Subject: Tiny spinning drone for visibility trials

Hello,

We are a small flight laboratory that studies how people notice aircraft. We need a tiny spinning drone: its whole body turns in flight, fast enough that a viewer sees a faint haze instead of an aircraft. We expect to use ten a year, crash replacements included.

In hover the body should make at least 12 turns a second, with as little solid area in view as you can manage. It must stay whole at 25 turns a second, the fastest we will fly. We want ten minutes of hover, steering in every horizontal direction, and a peak lift of at least one and a half times the weight. Ready to fly it may weigh 40 g. While turning it has to stay inside a circle of 170 mm, and it may be 90 mm tall. Our test bench supplies 7.4 V and about 31 W, and full power should stay within that.

It flies indoors in still air at room temperature. Our cameras follow reflective balls of 4.5 mm and need at least four on the craft, in an unsymmetrical pattern. Commands come by radio. We will build a hand launcher to suit your craft, so leave something to grip around the spin axis, well clear of any propeller.

Our charger leads end in two-pole sockets of 2.0 mm pitch and charge one lithium cell each. It must be possible to cut the power by hand, without tools. A damaged propeller or motor has to be changeable with hand tools, without cutting the frame.

We are instrument makers by trade. We have no moulds, and one technician assembles everything by hand.

Regards,
Flight laboratory

## Design

**What the spin asks for**

The body has to turn by itself, steer, and nearly vanish. At 25 rev/s (157 rad/s) a 6.9 g cell 52 mm from the axis pulls outwards with 0.0069 × 157² × 0.052 = 9 N, some 130 times its weight. Lift is only 0.34 N at 35 g. So the spin sizes the frame.

**One propeller, off the axis**

Two counter-turning propellers would cancel each other's torque, and the body would stand still. One propeller leaves its reaction on the body and spins it for nothing. On the spin axis, though, a pulse of thrust has no lever, and steering would need vanes and a servo. I put the motor 38 mm off the axis and run it fast and slow once in each body turn. A thrust swing of 0.3 N would give at most 0.3 × 38 = 11 mN·m, and its phase sets the direction. The swing that can be reached isn't shown yet: without a brake, only the propeller's drag slows the rotor within each body turn. It has to be worked out from the rotor's inertia, and if it is too small, the controller must brake the motor. Nothing else has to move.

The propeller flies lowest and pushes towards the frame above it, so its stream leaves without meeting any piece. The drawing shows the craft the other way up.

**Keeping the spin axis steady**

The centre of mass must lie on the spin axis, and that axis must have the greatest inertia, or the craft tumbles. The lightest layout has two cells opposite each other, one about 20 mm further out to balance the motor, and no ballast. But masses in one line have almost the same inertia about the horizontal axis across that line as about the spin axis, within a few per cent.

So the masses stand around the axis: one cell on the left, the other at the rear with the board under it, the motor on the right and a counterweight in front. Summing mass times distance squared gives about 80,000 g·mm² about the spin axis and 60,000 about the next one. The price is a counterweight of nearly 9 g.

Its core is mild steel: a 10 × 10 × 7.5 mm block and an 8 × 8 × 2.5 mm trim block, together 7.1 g. The whole counterweight in solid PLA would be a 24 mm ball; with steel the ball is 16 mm. The trim block is ground to balance each craft.

**A frame of thin lines**

The frame is 16 pultruded carbon rods of 0.8 mm, 0.6 g in all. Printed nylon bars with the same buckling load would be (130/1.7)^¼ = 3 times as thick, and three times as wide to the eye.

The counterweight pulls with 14 N and hangs on three rods; on two it would swing. Resolved as pinned rods, the tie to the left node carries about 17 N, the stay to the motor mount 7 N, and the strut to the front node is pushed with 7 N. That strut has 41 mm free and buckles at π²EI/L² = 15 N even with pinned ends. Bending at the glued ends adds far more: I estimate about 500 MPa in the worst rod, still to be tested. No rod ends free: a bare end at the height of the launch triangle would whirl round where it can stab a hand or an eye, and would add to the area in view.

Three rods and three nodes form a launch triangle around the axis, about 70 mm from the propeller's blades. Its centre is 1.4 mm off the axis, which the launcher must allow for.

**Joints made by printing and drilling**

At ten craft a year without moulds, the nodes, motor mount, cell saddle, board cradle and three cell pads are printed in PA12 powder. Every rod end sits in a drilled 0.9 mm bore, closed all round, so thin cyanoacrylate wicks into a 0.05 mm gap. On 5 mm of rod, 17 N makes 17/(π × 0.8 × 5) = 1.4 MPa in the glue. The struts pass through the nodes and miss one another, so they can be fed in when the pieces at both ends are already fixed.

The counterweight's shell and lid are printed in PLA filament. The shell has a flat for the printer's bed, and its ball and rod horns need supports.

**Cells as part of the frame**

Each cell is glued, as yet without a tray, between a piece below and one or two pads above. Small lugs place it. The control board, 24 × 26 mm plus an ear, is held by three thread-forming screws on legs of the cradle.

**Propeller drive**

The motor is a bought 1102 outrunner of 9,000 rpm per volt, which gives 60/(2π × 9,000) = 1.06 mN·m per ampere. Hover needs 1.6 mN·m at 24,000 rpm. The motor gives 2.7 mN·m at its rated 2.5 A and 4.5 mN·m at 4.2 A, so it drives the 55 mm propeller without a reducer. Its two miniature ball bearings carry about 2 N sideways at 25 rev/s: 2 g of rotor at 38 mm. The propeller's axis is parallel to the body's, so the spin adds no gyroscopic moment.

**Supply, leads and markers**

Two 250 mAh lithium cells in series give 7.4 V. The 4.2 A peak stays below the 5 A fuse, the 6.5 A motor plug, the cells' 7 A protection and the 9 A cell plugs. All wiring turns with the body, so there is no slip ring. Each cell's leads end in a two-pole plug of 2.0 mm pitch, the pitch of the charger's sockets. The half of each connector that is nearer its cell is lashed to a rod, and the other half pulls off along it. Pulling either one opens the series circuit, so there is no switch. Five reflective balls sit in printed seats.

**Assembly and service**

The printed frame pieces that carry the heavy parts stand on a waxed jig, and a clamp holds the triangle in three vees. The struts are fed in, glue is wicked into their joints, and the cured frame lifts off. Then come the board, the ties with their pads, the cells, the motor with its propeller, the leads and the markers. The steel goes in dry, the trim block is ground to balance, and both blocks are glued in under the lid. The cell connectors are mated last.

The motor comes off with three M1.4 screws and its plug. A pin through the mount backs the shaft while a new propeller is pressed on.

**Check against the brief**

- Mass: open. The estimate is 35 g without the trays, against 40 g; to be weighed with them and the new balance.
- Turning circle: met, 149 mm over the counterweight, against 170 mm.
- Height: met, 78 mm against 90 mm.
- Hover time: open. At 35 g, without the trays, 0.25 Ah/1.2 A is 12.5 minutes. At 40 g the current rises by about (40/35)^1.5 = 1.22 times to 1.47 A, and the cells are empty after 10.2 minutes. That keeps no charge for steering, ageing or a low-cell cut-off, so the trays and new balance must weigh well under 5 g, or the cells must hold more; then to be tested with the trays.
- Spin in hover: estimated at 15 to 16 rev/s against 12; to be tested.
- Whole at 25 rev/s: missed until each cell has a tray, because the ties pull on the pouch foil. The rods, and the cells in their trays, are then to be tested behind a guard before release.
- Peak lift: estimated at 0.8 N, 2.3 times the weight at 35 g and 2.0 times at 40 g, against 1.5; to be tested.
- Full power: 7.4 V × 4.2 A = 31 W. I set the firmware's limit at that current; to be tested.
- Steering: open until the thrust swing that can be reached is worked out, with braking by the controller if it is too small; then to be tested.
- Radio link and faintness to the eye: to be tested.
- Markers: met, five against four, each at a different distance from the axis, from 32 to 71 mm.
- Launcher grip: met, on the side away from the propeller.
- Charging plugs: open. Two poles and 2.0 mm pitch agree, but the laboratory must still name the make and polarity of its sockets, and the plugs must follow them.
- Cutting the power by hand: met, by pulling either cell connector.
- Changing propeller or motor: met.

**Weak spots**

A worn cell cannot be changed without cutting its ties. The pads pull on the pouch foil with up to about 5 N, and long runs at 25 rev/s may blister it. The near pad and three of the cradle's feet also reach 0.7 to 1.2 mm over the pouch's rounded edges. A tray would cure all this, at the cost of mass and more solid area in view. A torn pouch can catch fire and a loose cell flies off, so before release each cell must get a tray that takes the ties' pull off the foil and holds the cell against its own pull of up to 9 N outwards. The 5 g left below 40 g have to cover both trays and the new balance, and a craft that uses them all has no hover time to spare. Still to be worked out are the tray's walls, where the ties and struts take hold of it, how the cell goes in, and the counterweight that brings the centre of mass back to the spin axis. The drawing lacks the trays and the new balance.

design.py (build123d, millimetres) builds the pieces and their assembly, and ends with product, the parts list, where each made piece names the folder of its shop programs. Its other words: bodies: what moves as one, the first standing still; joins: how the copies of a body hold; joints: a tree, each at 0 in the pose drawn; cables: drawn only; order: each copy with the way it comes from, and how far; show: about six seconds of the product at work; stands: false if it is held, hung or bolted down; spins: how it spins; yearly: how many are made in a year; spec: the ratings, loads, sizes and flows of such a product; drives: what moves each axis; balances: it walks, flies, swims or balances. Part 1 of 2:

FILE: design.py
"""A single-motor flyer whose whole body spins against its propeller.

It is drawn propeller up, with z along the spin axis, and flies the other way up.
"""
import math

from build123d import *


UP = (Align.CENTER, Align.CENTER, Align.MIN)
DOWN = (Align.CENTER, Align.CENTER, Align.MAX)
GLUE = 0.05  # bond line

# Layout: the centre of mass lies on the z axis, which is the axis of greatest inertia
MASS_CENTRE = (0, 0, 36)
NODE_D, NODE_RISE, NODE_CROWN_D = 5, 2, 4.6  # the struts cross in the crown, NODE_RISE above the node's centre
NODE_FLAT_D = 3  # the finished craft is set down on these flats
NODE_LEFT = Location((-12.8, -0.7, NODE_D / 2))
NODE_REAR = Location((5.5, 10.5, NODE_D / 2))
NODE_FRONT = Location((10.3, -12.7, NODE_D / 2))
LEFT_CELL = Location((-52.1, -0.8, 43.2), (-20, 20, -53.5))
REAR_CELL = Location((6.3, 44.6, 29.2), (2, 26, 29))
BOARD = Location((7.3, 45.2, 16.2), (-14, 20, -27))
MOTOR = Location((37.6, 7.3, 63))
WEIGHT = Location((19, -63.5, 28.2))

# Rods and their sockets
ROD_D, ROD_STEP = 0.8, 0.1  # rods are cut in steps of ROD_STEP
SOCKET_D, SOCKET_LEAD, DRILL_POINT = 0.9, 0.3, 0.27  # every socket is a drilled bore, closed all round the rod
BOSS_TIP_D, BOSS_ROOT_D = 2.4, 2.8
SETBACK = 1.3  # a rod stops this far short of the point where rods meet, unless its end sets its own stop
MARKER_D, MARKER_STUB_D = 4.5, 2.6

# Cells and their pads
CELL_L, CELL_W, CELL_T, CELL_TAPE = 35, 18, 5, 5
CELL_FACE = CELL_T / 2 + GLUE
END_LEADS, END_WAY = [(CELL_L / 2, y, 0) for y in (0, 2)], Vector(1, 0, 0)  # where and which way the red and the black lead leave the tape
SIDE_LEADS, SIDE_WAY = [(x, CELL_W / 2, -0.5) for x in (13.7, 15.7)], Vector(-0.4, 1, -0.5).normalized()
PAD_D, PAD_T, PAD_KNOB_D = 8, 0.8, 3.4
FAR_PAD_L, FAR_KNOB_D, FAR_WEB, TAPE_MARGIN = 11, 4.4, 2, 0.3  # the far pad's sole lies wholly on the pouch, this far from the tape
PADS = {
    "Far pad": LEFT_CELL * Pos(CELL_TAPE - CELL_L / 2 + TAPE_MARGIN + PAD_D / 2, 2.2, CELL_FACE),
    "Near pad": LEFT_CELL * Pos(5.5, 4.5, CELL_FACE),
    "Rear pad": REAR_CELL * Pos(-8, 2, CELL_FACE),
}
PAD_KNOB, FAR_KNOB = (0, -1, 1.5), (-1.4, -1.8, 2.1)
SADDLE_BAR, SADDLE_KNOB_D = 3.5, 4
SADDLE_FEET = [(-7.5, -3.5), (13, -3.5)]  # under the left cell
SADDLE_KNOBS = [(-7, -0.5, -4.2), (13, -1, -4.8), (15.5, -3.2, -4.2)]
CRADLE_FEET = [(-12.5, -1.5), (-4.5, -5), (3, 5), (8.2, 5)]  # under the rear cell
CRADLE_KNOBS = [(-15.2, -1.5, -4.8), (-5, -7.5, -4.6)]
JIG_HOLES = {"Cell saddle": [(-2.5, -3.5), (7.5, -3.5)], "Board cradle": [(-10, -1.5), (-0.75, 0)]}  # for the M1.4 screws that hold each on the jig
LUG_W, LUG_T, LUG_H, LUG_LEAD = 2.5, 1, 2.5, 0.4  # each cell is set against two lugs at its side and one at its taped end
LUG_SIDE, LUG_END = CELL_W / 2 + GLUE, CELL_L / 2 + GLUE
SADDLE_LUGS = [(SADDLE_FEET[0], 90), (SADDLE_FEET[1], 90), (SADDLE_FEET[0], 180)]  # the foot that an arm starts from, and its way
CRADLE_LUGS = [(CRADLE_FEET[0], 90), (CRADLE_FEET[2], 90), (CRADLE_FEET[3], 0)]
EAR, EAR_T = 2, 0.5  # corners of the pouch's bottom fold

# Control board, under the rear cell
BOARD_L, BOARD_W, BOARD_T, BOARD_R, EAR_FILLET = 24, 26, 0.8, 1.5, 1
BOARD_HOLES, BOARD_HOLE_D, HOLE_EDGE = [(-10.2, 4.5), (-3.8, -11.2), (-2.3, 13.3)], 1.5, 1.8  # the third is in an ear beside the motor's socket
BOARD_LEGS = [(CRADLE_FEET[2], 180), (CRADLE_FEET[1], 270), (CRADLE_FEET[3], 90)]  # for each hole: its leg's foot, and the way to the board's edge
LEG_D, LEG_L, LEG_ROOT_D, LIP_W, LIP_T, LIP_PLAY = 3.2, 3.6, 4.4, 1.8, 0.8, 0.1
BOARD_SCREW_L, BOARD_SCREW_PITCH, PILOT_D, PILOT_DEPTH = 4, 0.45, 1.1, 4.1  # 1.4 thread-forming screws
LEAD_HOLES = [(-10.3, v) for v in (-6.6, -4.4, -1.2, 1)]  # left cell + and -, rear cell + and -
LEAD_HOLE_D = 0.8

# Plugs: 2.0 mm pitch for the cells, Pico-Lock 2.0 mm for the motor; housings without their contacts
LEAD_D, LEAD_PITCH, PHASE_D, PHASE_PITCH = 1.3, 2, 1, 2
JACK_L, JACK_W, JACK_T, JACK_R, JACK_WALL, PLUG_IN, PLUG_OUT = 8, 6, 4, 0.6, 0.6, 4, 5
PLUG_GRIP = 0.01  # a nose is this much larger than its socket, each side
HEADER_W, HEADER_L, HEADER_T, HEADER_WALL, HEADER_CHEEK, HEADER_IN, HEADER_OUT = 10, 7.6, 2, 0.25, 1.3, 5, 3
HEADER_AT = (5.6, BOARD_W / 2 - 0.5)  # its mouth on the board
LASHING_W, THREAD_D = 3, 0.2  # glued thread that holds one half of each cell's connector to a rod
SLEEVE_D, SLEEVE_BORE, SLEEVE_L, BUNDLE_R = 2.9, 2.4, 4, 0.65

# Counterweight
BALL_D, BALL_FLAT = 16, 7.5
BLOCK, BLOCK_H, BLOCK_R, BLOCK_TOP, BLOCK_TURN = 10, 7.5, 0.5, 5, 12
TRIM, TRIM_H = 8, 2.5  # ground to balance the craft
POCKET_PLAY, POCKET_FLOOR = 0.2, BLOCK_TOP - BLOCK_H - GLUE
LID_D, LID_SEAT_D = 11.6, 12.8
HORN_D, HORN_SINK, HORN_HOLLOW = 7.4, 2.2, 0.45  # the shell's rod sockets blend into the ball: root, its depth in the ball, sag of the flank

# Motor 1102, 9 teeth and 12 magnets; z from its mounting face
BELL_D, RING_WALL, RING_Z, RING_H = 14, 0.5, 2.4, 3.3
STATOR_D, STACK, STATOR_Z, YOKE_D, TEETH, TOOTH_W, SHOE_T, SLOT_W = 11, 2, 3.2, 6, 9, 1.1, 0.4, 0.9
COIL_FROM, COIL_TO, COIL_BUILD = 3.1, 4.75, 0.75
MAGNETS, MAGNET_ARC, MAGNET_H, AIR_GAP = 12, 24, 2.4, 0.15
FOOT_PCD, FOOT_THREAD, FOOT_T, FOOT_HUB_D, ARM_W, ARM_TURN = 6.6, 1.4, 1.4, 5.6, 2.8, 80
TUBE_D, TUBE_SHOULDER_D, TUBE_BORE, TUBE_H = 4.7, 5.1, 3.4, 6
SHAFT_D, SHAFT_Z, SHAFT_TOP = 1.5, 0.15, 13.5
BEARING_D, BEARING_W, INNER_RING_D, OUTER_RING_BORE, BEARING_BALLS, BEARING_BALL_D = 4, 1.2, 2.3, 3.2, 7, 0.6  # 681X
BEARING_Z = (1, TUBE_H - BEARING_W)
WASHER_T, CLIP_T, CLIP_D, GROOVE_D = 0.2, 0.3, 2.9, 1.2  # DIN 6799 1.2
CLIP_Z = BEARING_Z[0] - WASHER_T - CLIP_T
CAP_RIM, CAP_HUB_D, CAP_TOP, SPOKE_W, SPOKE_TURN = 0.7, 4, 8.8, 1.5, 115

# Motor mount
MOUNT_T, LOBE_D, LOBE_RADIUS, LOBE_Z = 2.6, 5.6, 4.2, -2.2
SEAT_DEPTH, SEAT_WALL, SEAT_PLAY, SEAT_LEAD = 0.7, 0.8, 0.2, 0.3
KEEL_D, KEEL = 5.8, (0.6, -4.6, -2.9)
SCREW_L, SCREW_PITCH, SCREW_HEAD_D, SCREW_HEAD_H = 3, 0.3, 2.5, 0.8  # M1.4
SCREW_HOLE_D, SCREW_WELL_D, SCREW_SEAT = 1.6, 2.9, FOOT_T - SCREW_L
BACKING_D = 2  # a pin backs the shaft through this hole while a propeller is pressed on

# Propeller, 55 mm: radius, chord, blade angle, sweep and height of each section above the hub's seat
PROP_HUB_D, PROP_HUB_H, PROP_BORE, PROP_TURN, BLADES = 4.4, 6.3, 1.49, 94, 3
BLADE = [(1.4, 3.4, 48, -0.2, 3.7), (4, 5.2, 39, -0.4, 4), (8.5, 7.6, 29, -0.5, 4.6), (14, 7.1, 22, -0.7, 4.6),
         (19, 6, 18, -0.8, 4.5), (24, 4.8, 15, -0.6, 4.6), (26.7, 3.8, 14, -0.2, 4.7), (27.5, 2, 14, 0.5, 4.9)]
BLADE_T = (1.1, 0.35)  # at root and tip

# Frame jig and its clamp: workshop tools, drawn where they meet the craft and no part of it
JIG_Z, JIG_T, JIG_ARM_W, JIG_POST_D, JIG_PLAY = 70, 6, 20, 16, 0.05  # the jig stands on the far face of its base, so the frame is built launch triangle up
JIG_FOOT_H, JIG_SQUARE_H, JIG_CELL, JIG_CELL_R = 2.5, 12, (29, 14), 2  # stand-ins for the motor's foot, the steel block and the cells
JIG_VEE_L, JIG_VEE_W, JIG_VEE_LIP = 3, 3, 0.3
JIG_HUB, JIG_HUB_D, JIG_PILOT_D, JIG_PILOT_DEPTH = Location((0.5, -2.5, 1.1)), 7, 2.3, 9  # for the clamp's 2.9 x 9.5 thread-forming screw
CLAMP_T, CLAMP_GAP, CLAMP_ARM_W, CLAMP_HOLE_D, FINGER_D = 1.4, 0.3, 2, 3.2, 1.6

# Where each piece that takes rods stands
FRAMES = {"Left node": NODE_LEFT, "Rear node": NODE_REAR, "Front node": NODE_FRONT, "Cell saddle": LEFT_CELL,
          "Board cradle": REAR_CELL, "Motor mount": MOTOR, "Weight shell": WEIGHT, **PADS}


def end(piece, point=(0, 0, 0), reach=3.8, stop=SETBACK, spare=GLUE, through=False):
    """A rod's end: it aims at point, stops at stop and leaves its boss at reach; its bore is spare deeper, or goes through."""
    return dict(piece=piece, point=Vector(point), reach=reach, stop=stop, spare=spare, through=through)


def fed(piece, point, reach, tail):
    """The rod is fed in through this node from behind, and ends flush at tail beyond point; the bores of a node pass one another with a wall between"""
    return end(piece, point, reach, -tail, through=True)


RODS = {
    "Front triangle rod": (end("Front node", (0, -0.2, -1.1), reach=3.9, stop=-0.2), end("Left node", (0.1, -1, -1.1), reach=3.2, stop=-0.4)),
    "Right triangle rod": (end("Front node", (1.4, 0.3, -0.6), reach=3.6, stop=0.1), end("Rear node", (1.2, 0.1, -0.6), reach=3.7, stop=-0.8)),
    "Rear triangle rod": (fed("Rear node", (-0.6, 1.1, -1.1), 3.5, 1.8), end("Left node", (-0.4, 1.1, -1.1), reach=3.8, stop=-0.5)),
    "Left cell strut": (fed("Left node", (-0.8, -0.2, 1.3), 3.6, 4.1), end("Cell saddle", SADDLE_KNOBS[1], stop=-0.5)),
    "Front cell strut": (fed("Front node", (0.3, 0.4, 2.4), 4.1, 2.7), end("Cell saddle", SADDLE_KNOBS[2], stop=-0.5)),
    "Rear cell strut": (fed("Rear node", (-0.1, 0, 1.9), 3.9, 2.7), end("Cell saddle", SADDLE_KNOBS[0], stop=-0.5)),
    "Rear board strut": (fed("Rear node", (-0.2, -1, 3.2), 3.3, 2.3), end("Board cradle", CRADLE_KNOBS[1], reach=6.5, stop=1)),
    "Left board strut": (fed("Left node", (1.1, 0, 1.7), 4.2, 4.6), end("Board cradle", CRADLE_KNOBS[0], reach=5.4, stop=1.4)),
    "Rear motor strut": (fed("Rear node", (0.7, -1.3, 1.4), 3.6, 3.9), end("Motor mount", (-0.4, -4.2, -3.7), reach=2.8, stop=-1.2)),
    "Front motor strut": (fed("Front node", (1.2, -1.1, 1.6), 4, 3.1), end("Motor mount", (1.2, -5.1, -4), reach=3, stop=-1)),
    "Weight strut": (fed("Front node", (-0.4, -0.3, 1.4), 4, 3.6), end("Weight shell", reach=11.5, stop=7.2)),
    "Weight stay": (end("Weight shell", (-1.7, 0.3, 0.3), reach=12.5, stop=8.2, spare=0.4), end("Motor mount", (1, -6, -1.6), reach=4.8, stop=0.7)),
    # The weight needs this third rod, fast at both ends, to bear the spin
    "Weight tie": (fed("Left node", (-1.2, -2, -0.3), 3.2, 3.6), end("Weight shell", (-0.8, -0.8, 1.5), reach=15, stop=10)),
    "Cell tie": (end("Board cradle", CRADLE_KNOBS[0], reach=6, stop=1.4), end("Far pad", FAR_KNOB, reach=5.5, stop=0.5)),
    "Left motor tie": (end("Motor mount", (-5.2, -1.6, -1.7), reach=3.5, stop=0), end("Near pad", PAD_KNOB, reach=5.5, stop=0.5)),
    "Rear motor tie": (end("Motor mount", (-1.2, 4.6, -2.6), reach=4.2, stop=0.2), end("Rear pad", PAD_KNOB, stop=0.3)),
}
TRIANGLE_RODS = [name for name in RODS if "triangle" in name]
# Each marker: its carrier, its centre and the root of its stub
MARKERS = [
    ("Cell saddle", (-8, -6.8, -5.4), (-7.5, -5, -3.2)),
    ("Cell saddle", (15, -7.5, -5.7), (14, -4.5, -3.6)),
    ("Board cradle", (-8.6, -9.4, -6.5), CRADLE_KNOBS[1]),
    ("Motor mount", (5.9, 0.9, -6.9), (5.2, -1.6, -2.8)),
    ("Weight shell", (2.6, -4.4, -8), None),
]


def placed(frame, point):
    return (frame * Pos(Vector(point))).position


def turned(frame, way):
    return placed(frame, way) - frame.position


def rod_line(name):
    """Where a rod starts, the way it points, and its cut length."""
    first, last = RODS[name]
    a, b = (placed(FRAMES[e["piece"]], e["point"]) for e in (first, last))
    way = (b - a).normalized()
    return a + way * first["stop"], way, ROD_STEP * round(((b - a).length - first["stop"] - last["stop"]) / ROD_STEP)


def rod_place(name):
    start, way, _ = rod_line(name)
    return Plane(start, z_dir=way).location


def sockets(piece):
    """For each rod on a piece: the plane of its mouth (z outward), the boss's length, the bore's depth, and whether it goes through."""
    back, found = FRAMES[piece].inverse(), []
    for name, ends in RODS.items():
        start, way, length = rod_line(name)
        for e, tip, out in zip(ends, (start, start + way * length), (way, -way)):
            if e["piece"] == piece:
                out = turned(back, out)
                mouth = Plane(e["point"] + out * e["reach"], z_dir=out)
                found.append((mouth, e["reach"], (mouth.origin - placed(back, tip)).length + e["spare"], e["through"]))
    return found


def back_mouth(mouth, depth):
    return Plane(mouth.offset(-depth).origin, z_dir=-mouth.z_dir)


def add_bosses(piece):
    for mouth, reach, depth, through in sockets(piece):
        with Locations(mouth):
            Cone(BOSS_ROOT_D / 2, BOSS_TIP_D / 2, reach, align=DOWN)
        if through:
            with Locations(back_mouth(mouth, depth)):
                Cone(BOSS_ROOT_D / 2, BOSS_TIP_D / 2, depth - reach, align=DOWN)


def drill(mouth, d, depth, lead=SOCKET_LEAD):
    """A drilled hole with its point and its lead-in, from a plane whose z points out of it."""
    r = d / 2
    with BuildSketch(mouth * Plane.XZ.location) as hole:
        Polygon((0, 1), (0, -depth - DRILL_POINT * d / SOCKET_D), (r, -depth), (r, -lead), (r + lead, 0), (r + lead, 1), align=None)
    revolve(hole.sketch, Axis(mouth.origin, mouth.z_dir), mode=Mode.SUBTRACT)


def cut_sockets(piece):
    for mouth, _, depth, through in sockets(piece):
        drill(mouth, SOCKET_D, depth)
        if through:
            drill(back_mouth(mouth, depth), SOCKET_D, depth / 2)


def add_strut(a, b, d, end_d=None):
    a, b = Vector(a), Vector(b)
    with Locations(Plane(a, z_dir=b - a)):
        if end_d:
            Cone(d / 2, end_d / 2, (b - a).length, align=UP)
        else:
            Cylinder(d / 2, (b - a).length, align=UP)


def add_marker_seats(piece):
    for carrier, centre, root in MARKERS:
        if carrier == piece:
            if root:
                add_strut(root, centre, MARKER_STUB_D)
            with Locations(centre):
                Sphere(MARKER_D / 2 + GLUE, mode=Mode.SUBTRACT)


# ---- printed pieces

def node(piece):
    with BuildPart() as part:
        Sphere(NODE_D / 2)
        Cylinder(NODE_FLAT_D / 2, NODE_D / 2, align=DOWN)
        with Locations((0, 0, NODE_RISE)):
            Sphere(NODE_CROWN_D / 2)
        add_bosses(piece)
        split(bisect_by=Plane.XY.offset(-NODE_D / 2))
        cut_sockets(piece)
    return part.part


def make_left_node():
    return node("Left node")


def make_rear_node():
    return node("Rear node")


def make_front_node():
    return node("Front node")


def pad(piece):
    with BuildPart() as part:
        Cylinder(PAD_D / 2, PAD_T, align=UP)
        fillet(part.edges().sort_by(Axis.Z)[-1], PAD_T / 3)
        with Locations(PAD_KNOB):
            Sphere(PAD_KNOB_D / 2)
        add_bosses(piece)
        split(bisect_by=Plane.XY)  # the face that is glued to the cell
        cut_sockets(piece)
    return part.part


def make_far_pad():
    """A long sole, with a web under the boss that spreads the tie's pull over it."""
    mouth = sockets("Far pad")[0][0]
    web_end = mouth.offset(-BOSS_TIP_D / 2).origin
    with BuildPart() as part:
        with BuildSketch():
            SlotOverall(FAR_PAD_L, PAD_D, rotation=90)
        extrude(amount=PAD_T)
        fillet(part.edges().group_by(Axis.Z)[-1], PAD_T / 3)
        with BuildSketch():
            SlotCenterPoint((Vector(FAR_KNOB[:2]) + Vector(web_end.X, web_end.Y)) / 2, FAR_KNOB[:2], FAR_WEB)
        extrude(amount=FAR_KNOB[2] + PAD_T / 2)
        with Locations(FAR_KNOB):
            Sphere(FAR_KNOB_D / 2)
        add_bosses("Far pad")
        split(bisect_by=Plane.XY)  # the face that is glued to the cell
        cut_sockets("Far pad")
    return part.part


def make_near_pad():
    return pad("Near pad")


def make_rear_pad():
    return pad("Rear pad")


UNDER_CELL = Plane.XY.offset(-CELL_FACE)


def feet_outline(feet):
    with BuildSketch(UNDER_CELL) as outline:
        with Locations(*feet):
            Circle(PAD_D / 2)
        for a, b in zip(feet, feet[1:]):
            SlotCenterPoint((Vector(a) + Vector(b)) / 2, a, SADDLE_BAR)
    return outline.sketch


def cut_jig_holes(piece):
    with Locations(UNDER_CELL), Locations(*JIG_HOLES[piece]):
        Cylinder(BOARD_HOLE_D / 2, 2 * PAD_T, align=DOWN, mode=Mode.SUBTRACT)


def add_lugs(lugs):
    """Each arm runs under the cell and turns up beside it, with a lead-in."""
    for foot, angle in lugs:
        face = LUG_SIDE - foot[1] if angle == 90 else LUG_END - foot[0] * math.cos(math.radians(angle))
        with BuildSketch(UNDER_CELL.location * Pos(*foot) * Rot(0, 0, angle) * Plane.XZ.location) as profile:
            Polygon((0, 0), (0, -PAD_T), (face + LUG_T, -PAD_T), (face + LUG_T, LUG_H), (face + LUG_LEAD, LUG_H), (face, LUG_H - 2 * LUG_LEAD), (face, 0), align=None)
        extrude(profile.sketch, LUG_W / 2, both=True)


def make_cell_saddle():
    with BuildPart() as part:
        extrude(feet_outline(SADDLE_FEET), -PAD_T)
        with Locations(*SADDLE_KNOBS):
            Sphere(SADDLE_KNOB_D / 2)
        add_bosses("Cell saddle")
        add_marker_seats("Cell saddle")
        split(bisect_by=UNDER_CELL, keep=Keep.BOTTOM)
        add_lugs(SADDLE_LUGS)
        cut_jig_holes("Cell saddle")
        cut_sockets("Cell saddle")
    return part.part


def leg_seats():
    """The ends of the cradle's legs: z points out of each through the board, and x to the board's edge."""
    board = REAR_CELL.inverse() * BOARD
    return [Plane(board * Pos(*hole, BOARD_T) * Rot(0, 0, way) * Rot(180, 0, 0)) for hole, (_, way) in zip(BOARD_HOLES, BOARD_LEGS)]


def make_board_cradle():
    """Glued under the rear cell; the board is screwed to its three legs, whose lips place it"""
    edge = HOLE_EDGE + LIP_PLAY
    with BuildPart() as part:
        extrude(feet_outline(CRADLE_FEET), -PAD_T)
        with Locations(*CRADLE_KNOBS):
            Sphere(SADDLE_KNOB_D / 2)
        add_bosses("Board cradle")
        for seat, (foot, _) in zip(leg_seats(), BOARD_LEGS):
            knee = seat.offset(-LEG_L).origin
            with Locations(seat):
                Cylinder(LEG_D / 2, LEG_L, align=DOWN)
            with BuildSketch(seat * Plane.XZ.location) as lip:
                Polygon((0, 0), (0, -LEG_D), (edge + LIP_T, -LIP_T), (edge + LIP_T, BOARD_T), (edge + SOCKET_LEAD, BOARD_T), (edge, BOARD_T - SOCKET_LEAD), (edge, 0), align=None)
            extrude(lip.sketch, LIP_W / 2, both=True)
            with Locations(knee):
                Sphere(LEG_D / 2 + 0.15)
            add_strut(knee, (*foot, -CELL_T / 2 + 1), LEG_D, LEG_ROOT_D)
        add_marker_seats("Board cradle")
        split(bisect_by=UNDER_CELL, keep=Keep.BOTTOM)
        add_lugs(CRADLE_LUGS)
        cut_jig_holes("Board cradle")
        cut_sockets("Board cradle")
        for seat in leg_seats():
            drill(seat, PILOT_D, PILOT_DEPTH)
    return part.part


def foot_outline(more=0.0):
    """The motor's three-armed foot, grown by more."""
    with BuildSketch() as outline:
        Circle(FOOT_HUB_D / 2 + more)
        with PolarLocations(FOOT_PCD / 4, 3, ARM_TURN):
            SlotCenterToCenter(FOOT_PCD / 2, ARM_W + 2 * more)
    return outline.sketch


def make_motor_mount():
    with BuildPart() as part:
        rim = foot_outline(SEAT_PLAY + SEAT_WALL)
        extrude(rim, SEAT_DEPTH)
        extrude(rim, -MOUNT_T)
        with Locations((0, 0, LOBE_Z)):
            with PolarLocations(LOBE_RADIUS, 3, ARM_TURN):
                Sphere(LOBE_D / 2, rotation=(0, 90, 0))
        with Locations(KEEL):
            Sphere(KEEL_D / 2)
        add_bosses("Motor mount")
        add_marker_seats("Motor mount")
        # seat for the 1102 motor's foot, which it centres and clocks
        extrude(foot_outline(SEAT_PLAY), 2 * SEAT_DEPTH, mode=Mode.SUBTRACT)
        mouth = [Pos(0, 0, SEAT_DEPTH + rise) * foot_outline(SEAT_PLAY + SEAT_LEAD + rise) for rise in (-SEAT_LEAD, GLUE)]
        loft(mouth, mode=Mode.SUBTRACT)
        Hole(BACKING_D / 2)
        with Locations(Plane.XY.offset(SCREW_SEAT)), PolarLocations(FOOT_PCD / 2, 3, ARM_TURN):  # the foot's three M1.4 on a 6.6 circle
            Cylinder(SCREW_HOLE_D / 2, SCREW_L, align=UP, mode=Mode.SUBTRACT)
            Cone(SCREW_HOLE_D / 2 + 0.1, SCREW_HOLE_D / 2, 0.1, align=UP, mode=Mode.SUBTRACT)
            Cylinder(SCREW_WELL_D / 2, 2 * LOBE_D, align=DOWN, mode=Mode.SUBTRACT)
        cut_sockets("Motor mount")
    return part.part


def block_outline(side, z, more=0.0):
    with BuildSketch(Plane.XY.offset(z)) as outline:
        RectangleRounded(side + 2 * more, side + 2 * more, BLOCK_R + more, rotation=BLOCK_TURN)
    return outline.sketch


def make_weight_shell():
    """The steel's four upper corners stand out of the ball beside the lid."""
    with BuildPart() as part:
        Sphere(BALL_D / 2)
        for mouth, reach, _, _ in sockets("Weight shell"):
            tip, root = (BOSS_TIP_D / 2, 0), (HORN_D / 2, BALL_D / 2 - HORN_SINK - reach)
            with BuildSketch(mouth * Plane.XZ.location) as horn:
                with BuildLine():
                    Polyline(root, (0, root[1]), (0, 0), tip)
                    SagittaArc(root, tip, HORN_HOLLOW)
                make_face()
            revolve(horn.sketch, Axis(mouth.origin, mouth.z_dir))
        with Locations((0, 0, BLOCK_TOP)):
            Cylinder(LID_SEAT_D / 2, BALL_D, align=UP, mode=Mode.SUBTRACT)
        split(bisect_by=Plane.XY.offset(-BALL_FLAT))  # stands on the printer's bed
        extrude(block_outline(BLOCK, POCKET_FLOOR, POCKET_PLAY), BALL_D, mode=Mode.SUBTRACT)
        extrude(block_outline(TRIM, POCKET_FLOOR, POCKET_PLAY), -TRIM_H - GLUE, mode=Mode.SUBTRACT)
        add_marker_seats("Weight shell")
        cut_sockets("Weight shell")
    return part.part


def make_weight_lid():
    with BuildPart() as part:
        Sphere(BALL_D / 2)
        with Locations((0, 0, BLOCK_TOP + GLUE)):
            Cylinder(LID_D / 2, BALL_D, align=UP, mode=Mode.INTERSECT)
    return part.part


# ---- steel and board

def steel_block(side, height):
    with BuildPart() as part:
        with BuildSketch():
            RectangleRounded(side, side, BLOCK_R)  # drawn square bar
        extrude(amount=height)
    return part.part


def make_weight_block():
    return steel_block(BLOCK, BLOCK_H)


def make_trim_block():
    return steel_block(TRIM, TRIM_H)


def make_control_board():
    with BuildPart() as part:
        with BuildSketch() as outline:
            RectangleRounded(BOARD_L, BOARD_W, BOARD_R)
            with Locations(BOARD_HOLES[2]):
                Circle(HOLE_EDGE)
            fillet([v for v in outline.vertices() if abs(v.Y - BOARD_W / 2) < GLUE and abs(v.X - BOARD_HOLES[2][0]) < 2 * HOLE_EDGE], EAR_FILLET)
            with Locations(*BOARD_HOLES):
                Circle(BOARD_HOLE_D / 2, mode=Mode.SUBTRACT)
            with Locations(*LEAD_HOLES):
                Circle(LEAD_HOLE_D / 2, mode=Mode.SUBTRACT)
        extrude(amount=BOARD_T)
    return part.part


# ---- bought pieces

def make_rod(name):
    with BuildPart() as part:
        Cylinder(ROD_D / 2, rod_line(name)[2], align=UP)
    return part.part


def make_marker():
    with BuildPart() as part:
        Sphere(MARKER_D / 2)
    return part.part


def make_cell():
    """The pouch, about the middle of the whole cell; its taped end is at +x."""
    length = CELL_L - CELL_TAPE
    with BuildPart() as part:
        with Locations((-CELL_TAPE / 2, 0, 0)):
            Box(length, CELL_W, CELL_T)
        fillet(part.edges().filter_by(Axis.X), 1.2)
        fillet(part.faces().sort_by(Axis.X)[0].edges(), 0.7)
        with Locations((-CELL_TAPE / 2 + 1, CELL_W / 2, 1), (-CELL_TAPE / 2 + 1, -CELL_W / 2, 1)):
            Box(length - 2, 0.4, 0.25, mode=Mode.SUBTRACT)  # edges of the folded side seams
        with Locations((-CELL_L / 2, 0, 0.4)):
            Box(1, CELL_W - 5, 0.7, rotation=(8, 0, 0), mode=Mode.SUBTRACT)  # creases of the bottom fold
        with Locations((-CELL_L / 2, 0.5, -1.1)):
            Box(1, CELL_W - 8, 0.5, rotation=(-5, 0, 0), mode=Mode.SUBTRACT)
        with Locations((-CELL_L / 2 + 1, (CELL_W - EAR_T) / 2 - 0.3, 0), (-CELL_L / 2 + 1, (EAR_T - CELL_W) / 2 + 0.3, 0)):
            Box(EAR, EAR_T, EAR, rotation=(0, 45, 0))
        with Locations((-CELL_L / 2 + 4, 0, CELL_T / 2), (-CELL_L / 2 + 4, 0, -CELL_T / 2)):
            Box(0.3, CELL_W, 0.2, mode=Mode.SUBTRACT)  # edge of the tape over the fold
    return part.part


def make_cell_tape(leads=END_LEADS, way=END_WAY):
    """Covers the tabs and the protection board; the leads are dressed under it to leave at the end, or sideways."""
    with BuildPart() as part:
        with Locations(((CELL_L - CELL_TAPE) / 2, 0, -0.1)):
            Box(CELL_TAPE, CELL_W + 0.2, CELL_T - 0.2)
        fillet(part.edges().filter_by(Axis.X), 0.9)
        fillet(part.faces().sort_by(Axis.X)[-1].edges(), 0.6)
        with Locations(*(Plane(Vector(lead) - way, z_dir=way) for lead in leads)):
            Cylinder(LEAD_D / 2 + 0.1, CELL_TAPE, align=UP, mode=Mode.SUBTRACT)
    return part.part


def keyed_outline(more=0.0):
    """The nose of a cell plug: two chamfered corners key it."""
    with BuildSketch(Plane.YZ) as outline:
        Rectangle(JACK_W - 2 * JACK_WALL + 2 * more, JACK_T - 2 * JACK_WALL + 2 * more)
        chamfer(outline.vertices().group_by(Axis.Y)[-1], 0.7)
    return outline.sketch


def lead_mouths(x, depth, pitch, count, d, middle=(0, 0)):
    with BuildSketch(Plane.YZ.offset(x)) as mouths:
        with Locations(middle), GridLocations(pitch, 0, count, 1):
            Circle(d / 2 + 0.1)
    extrude(mouths.sketch, depth, mode=Mode.SUBTRACT)


def make_cell_socket():
    """Mouth at x = 0; the leads to the board leave at -x."""
    with BuildPart() as part:
        Box(JACK_L, JACK_W, JACK_T, align=(Align.MAX, Align.CENTER, Align.CENTER))
        fillet(part.edges().filter_by(Axis.X), JACK_R)
        chamfer(part.faces().sort_by(Axis.X)[0].edges(), 0.3)
        lead_mouths(-JACK_L, 1, LEAD_PITCH, 2, LEAD_D)
        extrude(keyed_outline(), -PLUG_IN, mode=Mode.SUBTRACT)
    return part.part


ROD_OVER_JACK = (JACK_T + ROD_D) / 2 + GLUE


def make_lashing():
    """Fifteen turns of thread round a plug or socket and its rod, soaked with glue."""
    with BuildSketch(Plane.YZ.offset(LASHING_W / 2)) as bundle:
        RectangleRounded(JACK_W, JACK_T, JACK_R)
        with Locations((0, ROD_OVER_JACK)):
            Circle(ROD_D / 2)
        make_hull()
    with BuildPart() as part:
        extrude(offset(bundle.sketch, THREAD_D, mode=Mode.PRIVATE), -LASHING_W)
        extrude(bundle.sketch, -LASHING_W, mode=Mode.SUBTRACT)
    return part.part


def make_cell_plug():
    with BuildPart() as part:
        Box(PLUG_OUT, JACK_W, JACK_T, align=(Align.MIN, Align.CENTER, Align.CENTER))
        fillet(part.edges().filter_by(Axis.X), JACK_R)
        chamfer(part.faces().sort_by(Axis.X)[0].edges(), 0.3)
        extrude(keyed_outline(PLUG_GRIP), -PLUG_IN)
        chamfer(part.faces().sort_by(Axis.X)[0].edges(), 0.3)
        lead_mouths(PLUG_OUT, -1, LEAD_PITCH, 2, LEAD_D)
    return part.part


def header_nose(more=0.0):
    """The nose of the motor's plug: two chamfered corners key it."""
    with BuildSketch(Plane.YZ) as outline:
        with Locations((0, HEADER_T / 2)):
            Rectangle(HEADER_W - 2 * HEADER_CHEEK + 2 * more, HEADER_T - 2 * HEADER_WALL + 2 * more)
        chamfer(outline.vertices().group_by(Axis.Y)[-1], 0.5)
    return outline.sketch


def make_motor_socket():
    """Stands on the board, mouth at x = 0."""
    with BuildPart() as part:
        Box(HEADER_L, HEADER_W, HEADER_T, align=(Align.MAX, Align.CENTER, Align.MIN))
        chamfer(part.edges().filter_by(Axis.Y).group_by(Axis.Z)[-1].sort_by(Axis.X)[0], 0.5)
        extrude(header_nose(), -HEADER_IN, mode=Mode.SUBTRACT)
    return part.part


def make_motor_plug():
    with BuildPart() as part:
        with Locations((HEADER_OUT / 2, 0, HEADER_T / 2)):
            Box(HEADER_OUT, HEADER_W - HEADER_CHEEK, HEADER_T - HEADER_WALL)
        extrude(header_nose(PLUG_GRIP), -HEADER_IN)
        chamfer(part.faces().sort_by(Axis.X)[0].edges(), 0.3)
        lead_mouths(HEADER_OUT, -1, PHASE_PITCH, 3, PHASE_D, (0, HEADER_T / 2))
    return part.part


def ring(outer, inner, height):
    with BuildPart() as part:
        Cylinder(outer / 2, height, align=UP)
        Hole(inner / 2)
    return part.part


def make_sleeve():
    return ring(SLEEVE_D, SLEEVE_BORE, SLEEVE_L)


def make_motor_base():
    with BuildPart() as part:
        extrude(foot_outline(), FOOT_T)
        Cylinder(TUBE_SHOULDER_D / 2, STATOR_Z, align=UP)
        Cylinder(TUBE_D / 2, TUBE_H, align=UP)
        Hole(TUBE_BORE / 2)
        Cylinder(BEARING_D / 2, BEARING_Z[0] + BEARING_W, align=UP, mode=Mode.SUBTRACT)
        with Locations((0, 0, BEARING_Z[1])):
            Cylinder(BEARING_D / 2, BEARING_W, align=UP, mode=Mode.SUBTRACT)
        with PolarLocations(FOOT_PCD / 2, 3, ARM_TURN):
            Hole(FOOT_THREAD / 2)
    return part.part


def pan_screw(length, pitch):
    with BuildPart() as part:
        Cylinder(SCREW_HEAD_D / 2, SCREW_HEAD_H, align=UP)
        fillet(part.edges().sort_by(Axis.Z)[-1], 0.3)
        with Locations((0, 0, SCREW_HEAD_H)), PolarLocations(0, 2, 0, 180):
            Box(0.6 * SCREW_HEAD_D, 0.35, 0.6, align=DOWN, mode=Mode.SUBTRACT)  # cross recess PH00
        Cylinder(FOOT_THREAD / 2, length, align=DOWN)
        chamfer(part.edges().sort_by(Axis.Z)[0], pitch / 2)
    return part.part


def make_motor_screw():
    return pan_screw(SCREW_L, SCREW_PITCH)


def make_board_screw():
    return pan_screw(BOARD_SCREW_L, BOARD_SCREW_PITCH)


def make_motor_stator():
    with BuildPart() as part:
        with BuildSketch():
            Circle(STATOR_D / 2)
            Circle(STATOR_D / 2 - SHOE_T, mode=Mode.SUBTRACT)
            with PolarLocations(STATOR_D / 2, TEETH, 180 / TEETH):
                Rectangle(2, SLOT_W, mode=Mode.SUBTRACT)
            with PolarLocations(0, TEETH):
                Rectangle(STATOR_D / 2 - SHOE_T / 2, TOOTH_W, align=(Align.MIN, Align.CENTER))
            Circle(YOKE_D / 2)
            Circle(TUBE_D / 2, mode=Mode.SUBTRACT)
        extrude(amount=STACK)
    return part.part


def coil():
    """Wound on the tooth along +x; it fills its share of the slots."""
    with BuildPart() as part:
        for r in (COIL_FROM, COIL_TO):
            with BuildSketch(Plane.YZ.offset(r)):
                RectangleRounded(2 * r * math.tan(math.pi / TEETH) - 0.3, STACK + 2 * COIL_BUILD, 0.8)
        loft()
        Box(STATOR_D, TOOTH_W, STACK, mode=Mode.SUBTRACT)
    return part.part


def make_motor_windings():
    one = coil()
    with BuildPart() as part:
        with PolarLocations(0, TEETH):
            add(one)
        with BuildSketch(Plane.XY.offset(-STACK / 2 - 0.1)):  # wires that cross from coil to coil
            Circle(COIL_FROM + 0.3)
            Circle(COIL_FROM - 0.2, mode=Mode.SUBTRACT)
        extrude(amount=-COIL_BUILD / 2)
    return part.part


def make_motor_magnet():
    inner = STATOR_D / 2 + AIR_GAP
    with BuildPart() as part:
        with BuildSketch(Plane.XZ), Locations((inner, 0)):
            Rectangle(BELL_D / 2 - RING_WALL - inner, MAGNET_H, align=(Align.MIN, Align.CENTER))
        revolve(axis=Axis.Z, revolution_arc=MAGNET_ARC)
    return part.part


def make_motor_ring():
    return ring(BELL_D, BELL_D - 2 * RING_WALL, RING_H)


def make_motor_cap():
    """Three spokes rise from the rim to the hub; its nose bears on the upper bearing's inner ring."""
    r, z, hub, bore = BELL_D / 2, RING_Z + RING_H, CAP_HUB_D / 2, SHAFT_D / 2
    rim_in, spigot = r - 2 * RING_WALL, STATOR_Z + (STACK + MAGNET_H) / 2
    with BuildPart() as part:
        with BuildSketch(Plane.XZ):
            Polygon((bore, TUBE_H), (INNER_RING_D / 2, TUBE_H), (INNER_RING_D / 2, TUBE_H + 0.4), (hub, TUBE_H + 1), (rim_in, z + 0.2),
                    (rim_in, spigot), (r - RING_WALL, spigot), (r - RING_WALL, z), (r, z), (r, z + CAP_RIM - 0.3), (r - 0.3, z + CAP_RIM),
                    (rim_in, z + CAP_RIM + 0.1), (hub, CAP_TOP - 0.5), (hub, CAP_TOP), (bore, CAP_TOP), align=None)
        revolve(axis=Axis.Z)
        with BuildSketch() as windows:
            Circle(rim_in - 0.05)
            Circle(hub + 0.3, mode=Mode.SUBTRACT)
            with PolarLocations(r / 2, 3, SPOKE_TURN):
                Rectangle(r, SPOKE_W, mode=Mode.SUBTRACT)
            fillet(windows.vertices(), 0.8)
        extrude(amount=CAP_TOP, mode=Mode.SUBTRACT)
    return part.part


def make_motor_shaft():
    with BuildPart() as part:
        with Locations((0, 0, SHAFT_Z)):
            Cylinder(SHAFT_D / 2, SHAFT_TOP - SHAFT_Z, align=UP)
        chamfer(part.edges().sort_by(Axis.Z)[-1], 0.3)
        with BuildSketch(Plane.XY.offset(CLIP_Z)):
            Circle(SHAFT_D)
            Circle(GROOVE_D / 2, mode=Mode.SUBTRACT)
        extrude(amount=CLIP_T, mode=Mode.SUBTRACT)
    return part.part


RACE_R = (INNER_RING_D + OUTER_RING_BORE) / 4


def bearing_ring(outer, inner):
    with BuildPart() as part:
        Cylinder(outer / 2, BEARING_W, align=UP)
        Hole(inner / 2)
        with Locations((0, 0, BEARING_W / 2)):
            Torus(RACE_R, BEARING_BALL_D / 2 + 0.01, mode=Mode.SUBTRACT)
    return part.part


def make_bearing_inner_ring():
    return bearing_ring(INNER_RING_D, SHAFT_D)


def make_bearing_outer_ring():
    return bearing_ring(BEARING_D, OUTER_RING_BORE)


def make_bearing_balls():
    with BuildPart() as part:
        with Locations((0, 0, BEARING_W / 2)):
            Cylinder(RACE_R + 0.12, 0.2)  # cage
            Hole(RACE_R - 0.12)
            with PolarLocations(RACE_R, BEARING_BALLS):
                Sphere(BEARING_BALL_D / 2)
    return part.part


def make_motor_washer():
    return ring(INNER_RING_D, SHAFT_D + 0.05, WASHER_T)


def make_motor_clip():
    with BuildPart() as part:
        with BuildSketch():
            Circle(CLIP_D / 2)
            Circle(GROOVE_D / 2, mode=Mode.SUBTRACT)
            Trapezoid(CLIP_D / 2 + 0.3, CLIP_D / 2, 75, align=(Align.CENTER, Align.MAX), mode=Mode.SUBTRACT)
        extrude(amount=CLIP_T)
    return part.part


def blade():
    """Lies along +x; the low edge leads, so the thrust points to the launch triangle."""
    root, tip = BLADE[0][0], BLADE[-1][0]
    with BuildPart() as part:
        for r, chord, angle, sweep, z in BLADE:
            thick = BLADE_T[0] + (BLADE_T[1] - BLADE_T[0]) * math.sqrt((r - root) / (tip - root))
            with BuildSketch(Plane.YZ.offset(r)), Locations((sweep, z)):
                Ellipse(chord / 2, thick / 2, rotation=angle)
        loft()
    return part.part


def make_propeller():
    one = blade()
    with BuildPart() as part:
        Cylinder(PROP_HUB_D / 2, PROP_HUB_H, align=UP)
        fillet(part.edges().sort_by(Axis.Z)[-1], 0.8)
        with PolarLocations(0, BLADES):
            add(one)
        Hole(PROP_BORE / 2)  # light press on the 1.5 mm shaft
    return part.part


# ---- workshop tools

def in_plan(frame):
    return Vector(frame.position.X, frame.position.Y)


def vees():
    """Half way along each rod of the launch triangle, with x along it."""
    return [Plane(start + way * length / 2, x_dir=way, z_dir=way.cross(Vector(0, 0, 1)).cross(way)).location for start, way, length in map(rod_line, TRIANGLE_RODS)]


def jig_pilots():
    """Mouths of the pilot holes for the seven 1.4 screws that hold mount, saddle and cradle on the jig."""
    places = [MOTOR * hole for hole in PolarLocations(FOOT_PCD / 2, 3, ARM_TURN)]
    places += [FRAMES[piece] * Pos(*hole, -CELL_FACE) for piece, holes in JIG_HOLES.items() for hole in holes]
    return [Plane(place * Rot(180, 0, 0)) for place in places]


def hub_pilot():
    return Plane(JIG_HUB * Rot(180, 0, 0))


def make_frame_jig():
    """Each post stands in for the part that its piece will carry, and three vees take the launch triangle; the frame lifts straight off."""
    base, hub, diagonal = Plane.XY.offset(JIG_Z), in_plan(JIG_HUB), math.sqrt(2)
    with BuildPart() as part:
        for frame in (LEFT_CELL, REAR_CELL):
            with BuildSketch(frame * UNDER_CELL.location) as face:
                RectangleRounded(*JIG_CELL, JIG_CELL_R)
            extrude(face.sketch, JIG_Z, dir=(0, 0, 1))
        # The motor's face is parallel to the base, which sets the thrust along the spin axis
        extrude(MOTOR * foot_outline(SEAT_PLAY - JIG_PLAY), JIG_FOOT_H)
        extrude(WEIGHT * block_outline(BLOCK, POCKET_FLOOR, POCKET_PLAY - JIG_PLAY), JIG_SQUARE_H)
        with Locations(MOTOR * Pos(0, 0, JIG_FOOT_H), WEIGHT * Pos(0, 0, POCKET_FLOOR + JIG_SQUARE_H)):
            Cylinder(JIG_POST_D / 2, JIG_Z, align=UP)
        with Locations(JIG_HUB):
            Cylinder(JIG_HUB_D / 2, JIG_Z, align=UP)
        for vee in vees():
            with BuildSketch(Plane.XY.offset(vee.position.Z - JIG_VEE_LIP)) as rib:
                with Locations(in_plan(vee)):
                    Rectangle(JIG_VEE_L, JIG_VEE_W, rotation=vee.orientation.Z)
                SlotCenterPoint((in_plan(vee) + hub) / 2, hub, CLAMP_ARM_W)
            extrude(rib.sketch, JIG_Z)
        with Locations(*vees()), Locations((0, 0, (ROD_D - JIG_VEE_W) / diagonal)):
            Box(JIG_VEE_L + 1, JIG_VEE_W, JIG_VEE_W, rotation=(45, 0, 0), mode=Mode.SUBTRACT)
        split(bisect_by=base, keep=Keep.BOTTOM)
        with BuildSketch(base) as plate:
            for frame in (LEFT_CELL, REAR_CELL, MOTOR, WEIGHT):
                SlotCenterPoint((in_plan(frame) + hub) / 2, hub, JIG_ARM_W)
            with Locations(in_plan(LEFT_CELL), in_plan(REAR_CELL)):
                Circle(JIG_ARM_W)
        extrude(plate.sketch, JIG_T)
        for mouth in jig_pilots():
            drill(mouth, PILOT_D, PILOT_DEPTH)
        drill(hub_pilot(), JIG_PILOT_D, JIG_PILOT_DEPTH)
    return part.part


def make_jig_clamp():
    """It stands clear of the jig's hub, so that its screw presses each rod of the launch triangle into its vee with a finger."""
    top, hub = Plane.XY.offset(JIG_HUB.position.Z - CLAMP_GAP - CLAMP_T), in_plan(JIG_HUB)
    with BuildPart() as part:
        with BuildSketch(top):
            for vee in vees():
                SlotCenterPoint((in_plan(vee) + hub) / 2, hub, CLAMP_ARM_W)
            with Locations(hub):
                Circle(JIG_HUB_D / 2)
                Circle(CLAMP_HOLE_D / 2, mode=Mode.SUBTRACT)
        extrude(amount=CLAMP_T)
        for vee in vees():
            with BuildSketch(top), Locations(in_plan(vee)):
                Circle(FINGER_D / 2)
            extrude(amount=vee.position.Z - ROD_D / 2 - top.origin.Z)
    return part.part


# ---- places of the bought pieces

def hung_from(name, along, roll=0):
    """A connector that hangs under a tie, with its mouth so far along from the pad and x toward the pad."""
    start, way, length = rod_line(name)
    rod = Plane(start + way * (length - along), x_dir=way, z_dir=way.cross(Vector(0, 0, 1)).cross(way)).location
    return rod * Rot(roll, 0, 0) * Pos(0, 0, -ROD_OVER_JACK)

LEFT_POUCH = LEFT_CELL * Rot(0, 180, 0)
# The half that is nearer its cell is lashed; the other is drawn off along the tie, away from the cell, on its long leads
LEFT_PLUG = hung_from("Cell tie", 20)
REAR_PLUG = hung_from("Rear motor tie", 14.7, 30) * Rot(0, 0, 180)
LASHINGS = [LEFT_PLUG * Pos(PLUG_OUT / 2, 0, 0), REAR_PLUG * Pos(-JACK_L / 2, 0, 0)]
SCREWS = [MOTOR * Rot(0, 0, ARM_TURN + 120 * k) * Pos(FOOT_PCD / 2, 0, SCREW_SEAT) * Rot(180, 0, 0) for k in range(3)]
BOARD_SCREWS = [BOARD * Pos(*hole) * Rot(180, 0, 0) for hole in BOARD_HOLES]
HEADER = BOARD * Pos(*HEADER_AT, BOARD_T) * Rot(0, 0, 90)
SLEEVE_AT, SLEEVE_WAY = Vector(28, -1, 7.5), Vector(-0.4, -0.5, 0.8).normalized()  # beside the rear cell
SLEEVE = REAR_CELL * Plane(SLEEVE_AT, z_dir=SLEEVE_WAY).location
STEEL = WEIGHT * Rot(0, 0, BLOCK_TURN)
STATOR_MID = MOTOR * Pos(0, 0, STATOR_Z + STACK / 2)

if __name__ == "__main__":
    cell, marker = make_cell(), make_marker()
    plug, socket, lashing = make_cell_plug(), make_cell_socket(), make_lashing()
    magnet, screw, board_screw = make_motor_magnet(), make_motor_screw(), make_board_screw()
    inner, outer, balls = make_bearing_inner_ring(), make_bearing_outer_ring(), make_bearing_balls()
    rod = lambda name: rod_place(name) * make_rod(name)
    assembly = Compound(children=[
        NODE_FRONT * make_front_node(),  # Front node-1
        NODE_LEFT * make_left_node(),  # Left node-1
        NODE_REAR * make_rear_node(),  # Rear node-1
        LEFT_CELL * make_cell_saddle(),  # Cell saddle-1
        REAR_CELL * make_board_cradle(),  # Board cradle-1
        MOTOR * make_motor_mount(),  # Motor mount-1
        PADS["Far pad"] * make_far_pad(),  # Far pad-1
        PADS["Near pad"] * make_near_pad(),  # Near pad-1
        PADS["Rear pad"] * make_rear_pad(),  # Rear pad-1
        WEIGHT * make_weight_shell(),  # Weight shell-1
        WEIGHT * make_weight_lid(),  # Weight lid-1
        STEEL * Pos(0, 0, BLOCK_TOP - BLOCK_H) * make_weight_block(),  # Weight block-1
        STEEL * Pos(0, 0, POCKET_FLOOR - TRIM_H) * make_trim_block(),  # Trim block-1
        BOARD * make_control_board(),  # Control board-1
        *[place * board_screw for place in BOARD_SCREWS],  # Board screw
        rod("Front triangle rod"),  # Front triangle rod-1
        rod("Right triangle rod"),  # Right triangle rod-1
        rod("Rear triangle rod"),  # Rear triangle rod-1
        rod("Left cell strut"),  # Left cell strut-1
        rod("Front cell strut"),  # Front cell strut-1
        rod("Rear cell strut"),  # Rear cell strut-1
        rod("Rear board strut"),  # Rear board strut-1
        rod("Left board strut"),  # Left board strut-1
        rod("Rear motor strut"),  # Rear motor strut-1
        rod("Front motor strut"),  # Front motor strut-1
        rod("Weight strut"),  # Weight strut-1
        rod("Weight stay"),  # Weight stay-1
        rod("Weight tie"),  # Weight tie-1
        rod("Cell tie"),  # Cell tie-1
        rod("Left motor tie"),  # Left motor tie-1
        rod("Rear motor tie"),  # Rear motor tie-1
        *[place * cell for place in (LEFT_POUCH, REAR_CELL)],  # Cell
        LEFT_POUCH * make_cell_tape(SIDE_LEADS, SIDE_WAY),  # Left cell tape-1
        REAR_CELL * make_cell_tape(),  # Rear cell tape-1
        *[place * plug for place in (LEFT_PLUG, REAR_PLUG)],  # Cell plug
        *[place * socket for place in (LEFT_PLUG, REAR_PLUG)],  # Cell socket
        *[place * lashing for place in LASHINGS],  # Lashing
        HEADER * make_motor_socket(),  # Motor socket-1
        HEADER * make_motor_plug(),  # Motor plug-1
        SLEEVE * make_sleeve(),  # Lead sleeve-1
        *[FRAMES[carrier] * Pos(centre) * marker for carrier, centre, _ in MARKERS],  # Marker
        MOTOR * make_motor_base(),  # Motor base-1
        *[place * screw for place in SCREWS],  # Motor screw
        MOTOR * Pos(0, 0, STATOR_Z) * make_motor_stator(),  # Motor stator-1
        STATOR_MID * make_motor_windings(),  # Motor windings-1
        *[MOTOR * Pos(0, 0, z) * outer for z in BEARING_Z],  # Bearing outer ring
        *[MOTOR * Pos(0, 0, z) * balls for z in BEARING_Z],  # Bearing balls
        *[MOTOR * Pos(0, 0, z) * inner for z in BEARING_Z],  # Bearing inner ring
        MOTOR * make_motor_shaft(),  # Motor shaft-1
        MOTOR * make_motor_cap(),  # Motor cap-1
        MOTOR * Pos(0, 0, RING_Z) * make_motor_ring(),  # Motor rotor ring-1
        *[STATOR_MID * Rot(0, 0, k * 360 / MAGNETS) * magnet for k in range(MAGNETS)],  # Motor magnet
        MOTOR * Pos(0, 0, CLIP_Z + CLIP_T) * make_motor_washer(),  # Motor washer-1
        MOTOR * Pos(0, 0, CLIP_Z) * make_motor_clip(),  # Motor clip-1
        MOTOR * Pos(0, 0, CAP_TOP) * Rot(0, 0, PROP_TURN) * make_propeller(),  # Propeller-1
    ])

# ---- the product

MOTOR_UNIT = "brushless outrunner motor 1102, 9000 KV, 7.4 V 4.5 A, shaft 1.5"
CELL_UNIT = "lithium polymer pouch cell 501835, 3.7 V, 250 mAh, 30 C, with protection board (3.0 V, 7 A) and leads"
CARBON_GRAMS_PER_MM = 0.00072


def made(name, material, finish):
    return {"folder": name.lower().replace(" ", "_"), "material": material, "finish": finish}


def bought(name, material, finish, grams):
    return {"bought": name, "material": material, "finish": finish, "grams": grams}


def thread(male, start, stop, pitch=SCREW_PITCH):
    return {"male": male, "d": FOOT_THREAD, "pitch": pitch, "from": list(start), "to": list(stop)}


PIECES = {
    **{name: made(name, "PA12", "#232527 plastic") for name in FRAMES if name != "Weight shell"},
    "Weight shell": made("Weight shell", "PLA", "#4b4d4c plastic"),
    "Weight lid": made("Weight lid", "PLA", "#4b4d4c plastic"),
    "Weight block": made("Weight block", "mild steel S235", "zinc steel"),
    "Trim block": made("Trim block", "mild steel S235", "zinc steel"),
    "Control board": made("Control board", "FR4", "green"),
    **{name: bought(f"pultruded carbon fibre rod {ROD_D} x {rod_line(name)[2]:g}", "carbon fibre", "#141414 plastic", round(rod_line(name)[2] * CARBON_GRAMS_PER_MM, 3)) for name in RODS},
    "Cell": bought(CELL_UNIT, "foil pouch, lithium polymer", "#dededa plastic", 6.1),
    **{name: bought(CELL_UNIT, "tabs and protection board under polyester tape", "#e6e4dc plastic", 0.8) for name in ("Left cell tape", "Rear cell tape")},
    "Cell plug": bought("battery plug 2.0 mm, 2 poles, 9 A", "PA6", "white plastic", 0.2),
    "Cell socket": bought("battery socket 2.0 mm, 2 poles, 9 A, with leads", "PA6", "white plastic", 0.5),
    "Lashing": bought("lacing thread 0.2, polyester", "thread", "white plastic", 0.01),
    "Motor socket": bought("board socket Pico-Lock 205338-0003, 2.0 mm, 3 poles, 6.5 A", "PA6", "#f1eedf plastic", 0.2),
    "Motor plug": bought("cable plug Pico-Lock 205341, 2.0 mm, 3 poles, 6.5 A, on the motor's 26 AWG leads", "PA6", "#f1eedf plastic", 0.6),
    "Lead sleeve": bought("heat-shrink sleeve 3.2 x 4", "polyolefin", "#d9bd55 plastic", 0.01),
    "Marker": bought("reflective tracking marker, ball 4.5", "plastic under reflective film", "#c4c6c6 plastic", 0.05),
    "Motor base": {**bought(MOTOR_UNIT, "aluminium 7075", "black anodised", 0.2),
                   "threads": [thread(False, hole.position, hole.position + Vector(0, 0, FOOT_T)) for hole in PolarLocations(FOOT_PCD / 2, 3, ARM_TURN)]},
    "Motor screw": {**bought(f"pan head screw M{FOOT_THREAD} x {SCREW_L}, cross recess PH00, with locking patch", "steel", "blackened steel", 0.055),
                    "threads": [thread(True, (0, 0, 0), (0, 0, -SCREW_L))]},
    "Board screw": {**bought(f"thread-forming screw for plastics {FOOT_THREAD} x {BOARD_SCREW_L}, pan head, cross recess PH00", "steel", "blackened steel", 0.065),
                    "threads": [thread(True, (0, 0, 0), (0, 0, -BOARD_SCREW_L), -BOARD_SCREW_PITCH)]},
    "Motor stator": bought(MOTOR_UNIT, "electrical steel", "dark grey paint", 0.55),
    "Motor windings": bought(MOTOR_UNIT, "enamelled copper wire", "copper", 0.55),
    "Bearing outer ring": bought(MOTOR_UNIT, "bearing steel", "steel", 0.04),
    "Bearing balls": bought(MOTOR_UNIT, "bearing steel", "steel", 0.01),
    "Bearing inner ring": bought(MOTOR_UNIT, "bearing steel", "steel", 0.02),
    "Motor shaft": bought(MOTOR_UNIT, "hardened steel", "steel", 0.18),
    "Motor cap": bought(MOTOR_UNIT, "aluminium 7075", "#57534c paint", 0.22),
    "Motor rotor ring": bought(MOTOR_UNIT, "steel", "blackened steel", 0.55),
    "Motor magnet": bought(MOTOR_UNIT, "neodymium", "nickel", 0.04),
    "Motor washer": bought(MOTOR_UNIT, "brass", "brass", 0.004),
    "Motor clip": bought(MOTOR_UNIT, "spring steel", "blackened steel", 0.01),
    "Propeller": bought("three-blade propeller 55 mm, pitch 40, bore 1.5", "PC", "#55565c plastic", 0.6),
}

MOTOR_FIXED = ["Motor base-1", "Motor stator-1", "Motor windings-1", *(f"Bearing {part}-{k}" for part in ("outer ring", "balls") for k in (1, 2))]
MOTOR_TURNING = ["Motor shaft-1", "Motor cap-1", "Motor rotor ring-1", *(f"Motor magnet-{k + 1}" for k in range(MAGNETS)),
                 "Bearing inner ring-1", "Bearing inner ring-2", "Motor washer-1", "Motor clip-1"]

JOINS = [
    *([f"{name}-1", f"{e['piece']}-1", "glue"] for name, ends in RODS.items() for e in ends),
    *([f"Marker-{k}", f"{carrier}-1", "glue"] for k, (carrier, _, _) in enumerate(MARKERS, 1)),
    *(["Cell-1", copy, "glue"] for copy in ("Left cell tape-1", "Cell saddle-1", "Far pad-1", "Near pad-1")),
    *(["Cell-2", copy, "glue"] for copy in ("Rear cell tape-1", "Board cradle-1", "Rear pad-1")),
    ["Lashing-1", "Cell plug-1", "tie"], ["Lashing-1", "Cell tie-1", "glue"],
    ["Lashing-2", "Cell socket-2", "tie"], ["Lashing-2", "Rear motor tie-1", "glue"],
    *(["Weight shell-1", copy, "glue"] for copy in ("Trim block-1", "Weight block-1")),
    ["Weight lid-1", "Weight block-1", "glue"],
    ["Motor socket-1", "Control board-1", "solder"],
    ["Motor plug-1", "Motor socket-1", "press"],
    ["Cell plug-1", "Cell socket-1", "press"],
    ["Cell plug-2", "Cell socket-2", "press"],
    ["Propeller-1", "Motor shaft-1", "press"],  # a push-on propeller; its thrust seats it on the bell
]


def put(copies, way, travel=15):
    return {"put": [copies] if isinstance(copies, str) else copies, "from": list(Vector(way).normalized()), "travel": travel}


def extend(name):
    """A rod goes home in its first socket, and the next piece slides on to its free end until it stops."""
    way = rod_line(name)[1]
    return [put(f"{name}-1", way, 6), put(RODS[name][1]["piece"] + "-1", way, 6)]


def feed(name):
    """A rod is fed through its node and across, until it stops in its blind socket."""
    _, way, length = rod_line(name)
    return put(f"{name}-1", -way, math.ceil(length) + 2)


def marker_way(carrier, centre, root):
    return turned(FRAMES[carrier], Vector(centre) - Vector(root or (0, 0, 0)))


X, Y, Z = (1, 0, 0), (0, 1, 0), (0, 0, 1)
ORDER = [
    # The frame is built dry on the waxed frame jig, launch triangle up. Shell, stay and mount are lowered on to it together;
    # the shell is pushed on to its square post, and mount, saddle and cradle are screwed to their posts
    {"put": ["Weight shell-1"]}, *extend("Weight stay"), put("Cell saddle-1", (0, 0, -1)), put("Board cradle-1", (0, 0, -1)),
    # The launch triangle is laid in the jig's three vees, under the jig clamp; the struts then go down through its nodes and lie in their sockets by their weight
    {"group": "triangle", "steps": [{"put": ["Front node-1"]}, *extend("Front triangle rod"), *extend("Right triangle rod"), feed("Rear triangle rod")]},
    put("@triangle", (0, 0, -1)),
    *(feed(name) for name, ends in RODS.items() if ends[0]["through"] and name not in TRIANGLE_RODS),
    # Rod ends are scuffed and the drilled bores primed; cyanoacrylate wicks into their 0.05 gap, and cures before the frame is lifted off the jig
    {"group": "electronics", "steps": [{"put": ["Control board-1"]}, put("Motor socket-1", turned(BOARD, Z))]},
    put("@electronics", -turned(BOARD, Z)),
    put([f"Board screw-{k}" for k in (1, 2, 3)], -turned(BOARD, Z), 8),
    # Ties and pads go in dry; each cell slides in dry, under its pads and against its lugs; then glue is wicked under feet and pads and into the ties' sockets
    *extend("Cell tie"), *extend("Left motor tie"), put(["Cell-1", "Left cell tape-1"], -turned(LEFT_CELL, Y), CELL_W + PAD_D),
    *extend("Rear motor tie"), {"put": ["Cell-2", "Rear cell tape-1"], "path": [list(turned(REAR_CELL, (-CELL_L - PAD_D, 0, 0))), [0, 2 * CELL_L, 0]]},
    put(MOTOR_FIXED + MOTOR_TURNING, Z),
    put([f"Motor screw-{k}" for k in (1, 2, 3)], (0, 0, -1), 10),
    put("Propeller-1", Z),  # a pin through the mount backs the shaft, which spares the bearings
    put("Lead sleeve-1", turned(SLEEVE, Z), 6),  # it and the plug come on the motor's leads
    put("Motor plug-1", turned(HEADER, X)),
    put("Cell plug-1", -turned(LEFT_PLUG, Z), 6), {"put": ["Lashing-1"], "in_place": "wound"},
    put("Cell socket-2", turned(REAR_PLUG, X), 10), {"put": ["Lashing-2"], "in_place": "wound"},
    *(put(f"Marker-{k}", marker_way(*marker), 8) for k, marker in enumerate(MARKERS, 1)),
    # The craft is balanced with the steel laid in dry; the trim block is ground to suit, and then all three are glued
    put("Trim block-1", Z), put("Weight block-1", Z), put("Weight lid-1", Z),
    # The cells' connectors are mated last
    put("Cell socket-1", -turned(LEFT_PLUG, X), 8),
    put("Cell plug-2", turned(REAR_PLUG, X), 8),
]


RED, BLACK = "#cc2a28 plastic", "#161616 plastic"


def cable(d, colour, *stations):
    """Each station: a frame, a point in it and the way that the cable runs there."""
    through = [["body", list(placed(frame, point)), list(turned(frame, way).normalized())] for frame, point, way in stations]
    return {"d": d, "finish": colour, "through": through}


def lead_pair(*stations):
    """A red and a black lead; each station ends with the step from the pair's middle to the red lead."""
    return [cable(LEAD_D, colour, *((frame, Vector(point) + Vector(step) * side, way) for frame, point, way, step in stations))
            for side, colour in ((1, RED), (-1, BLACK))]


def terminals(frame, way, red, black):
    middle = (Vector(red) + Vector(black)) / 2
    return frame, middle, way, Vector(red) - middle


def poles(connector, *places):
    """Red lies at +y in every cell plug and socket, so one charger lead fits both cells."""
    return [(connector, (x, 0, 0), (-1, 0, 0), (0, LEAD_PITCH / 2, 0)) for x in places]
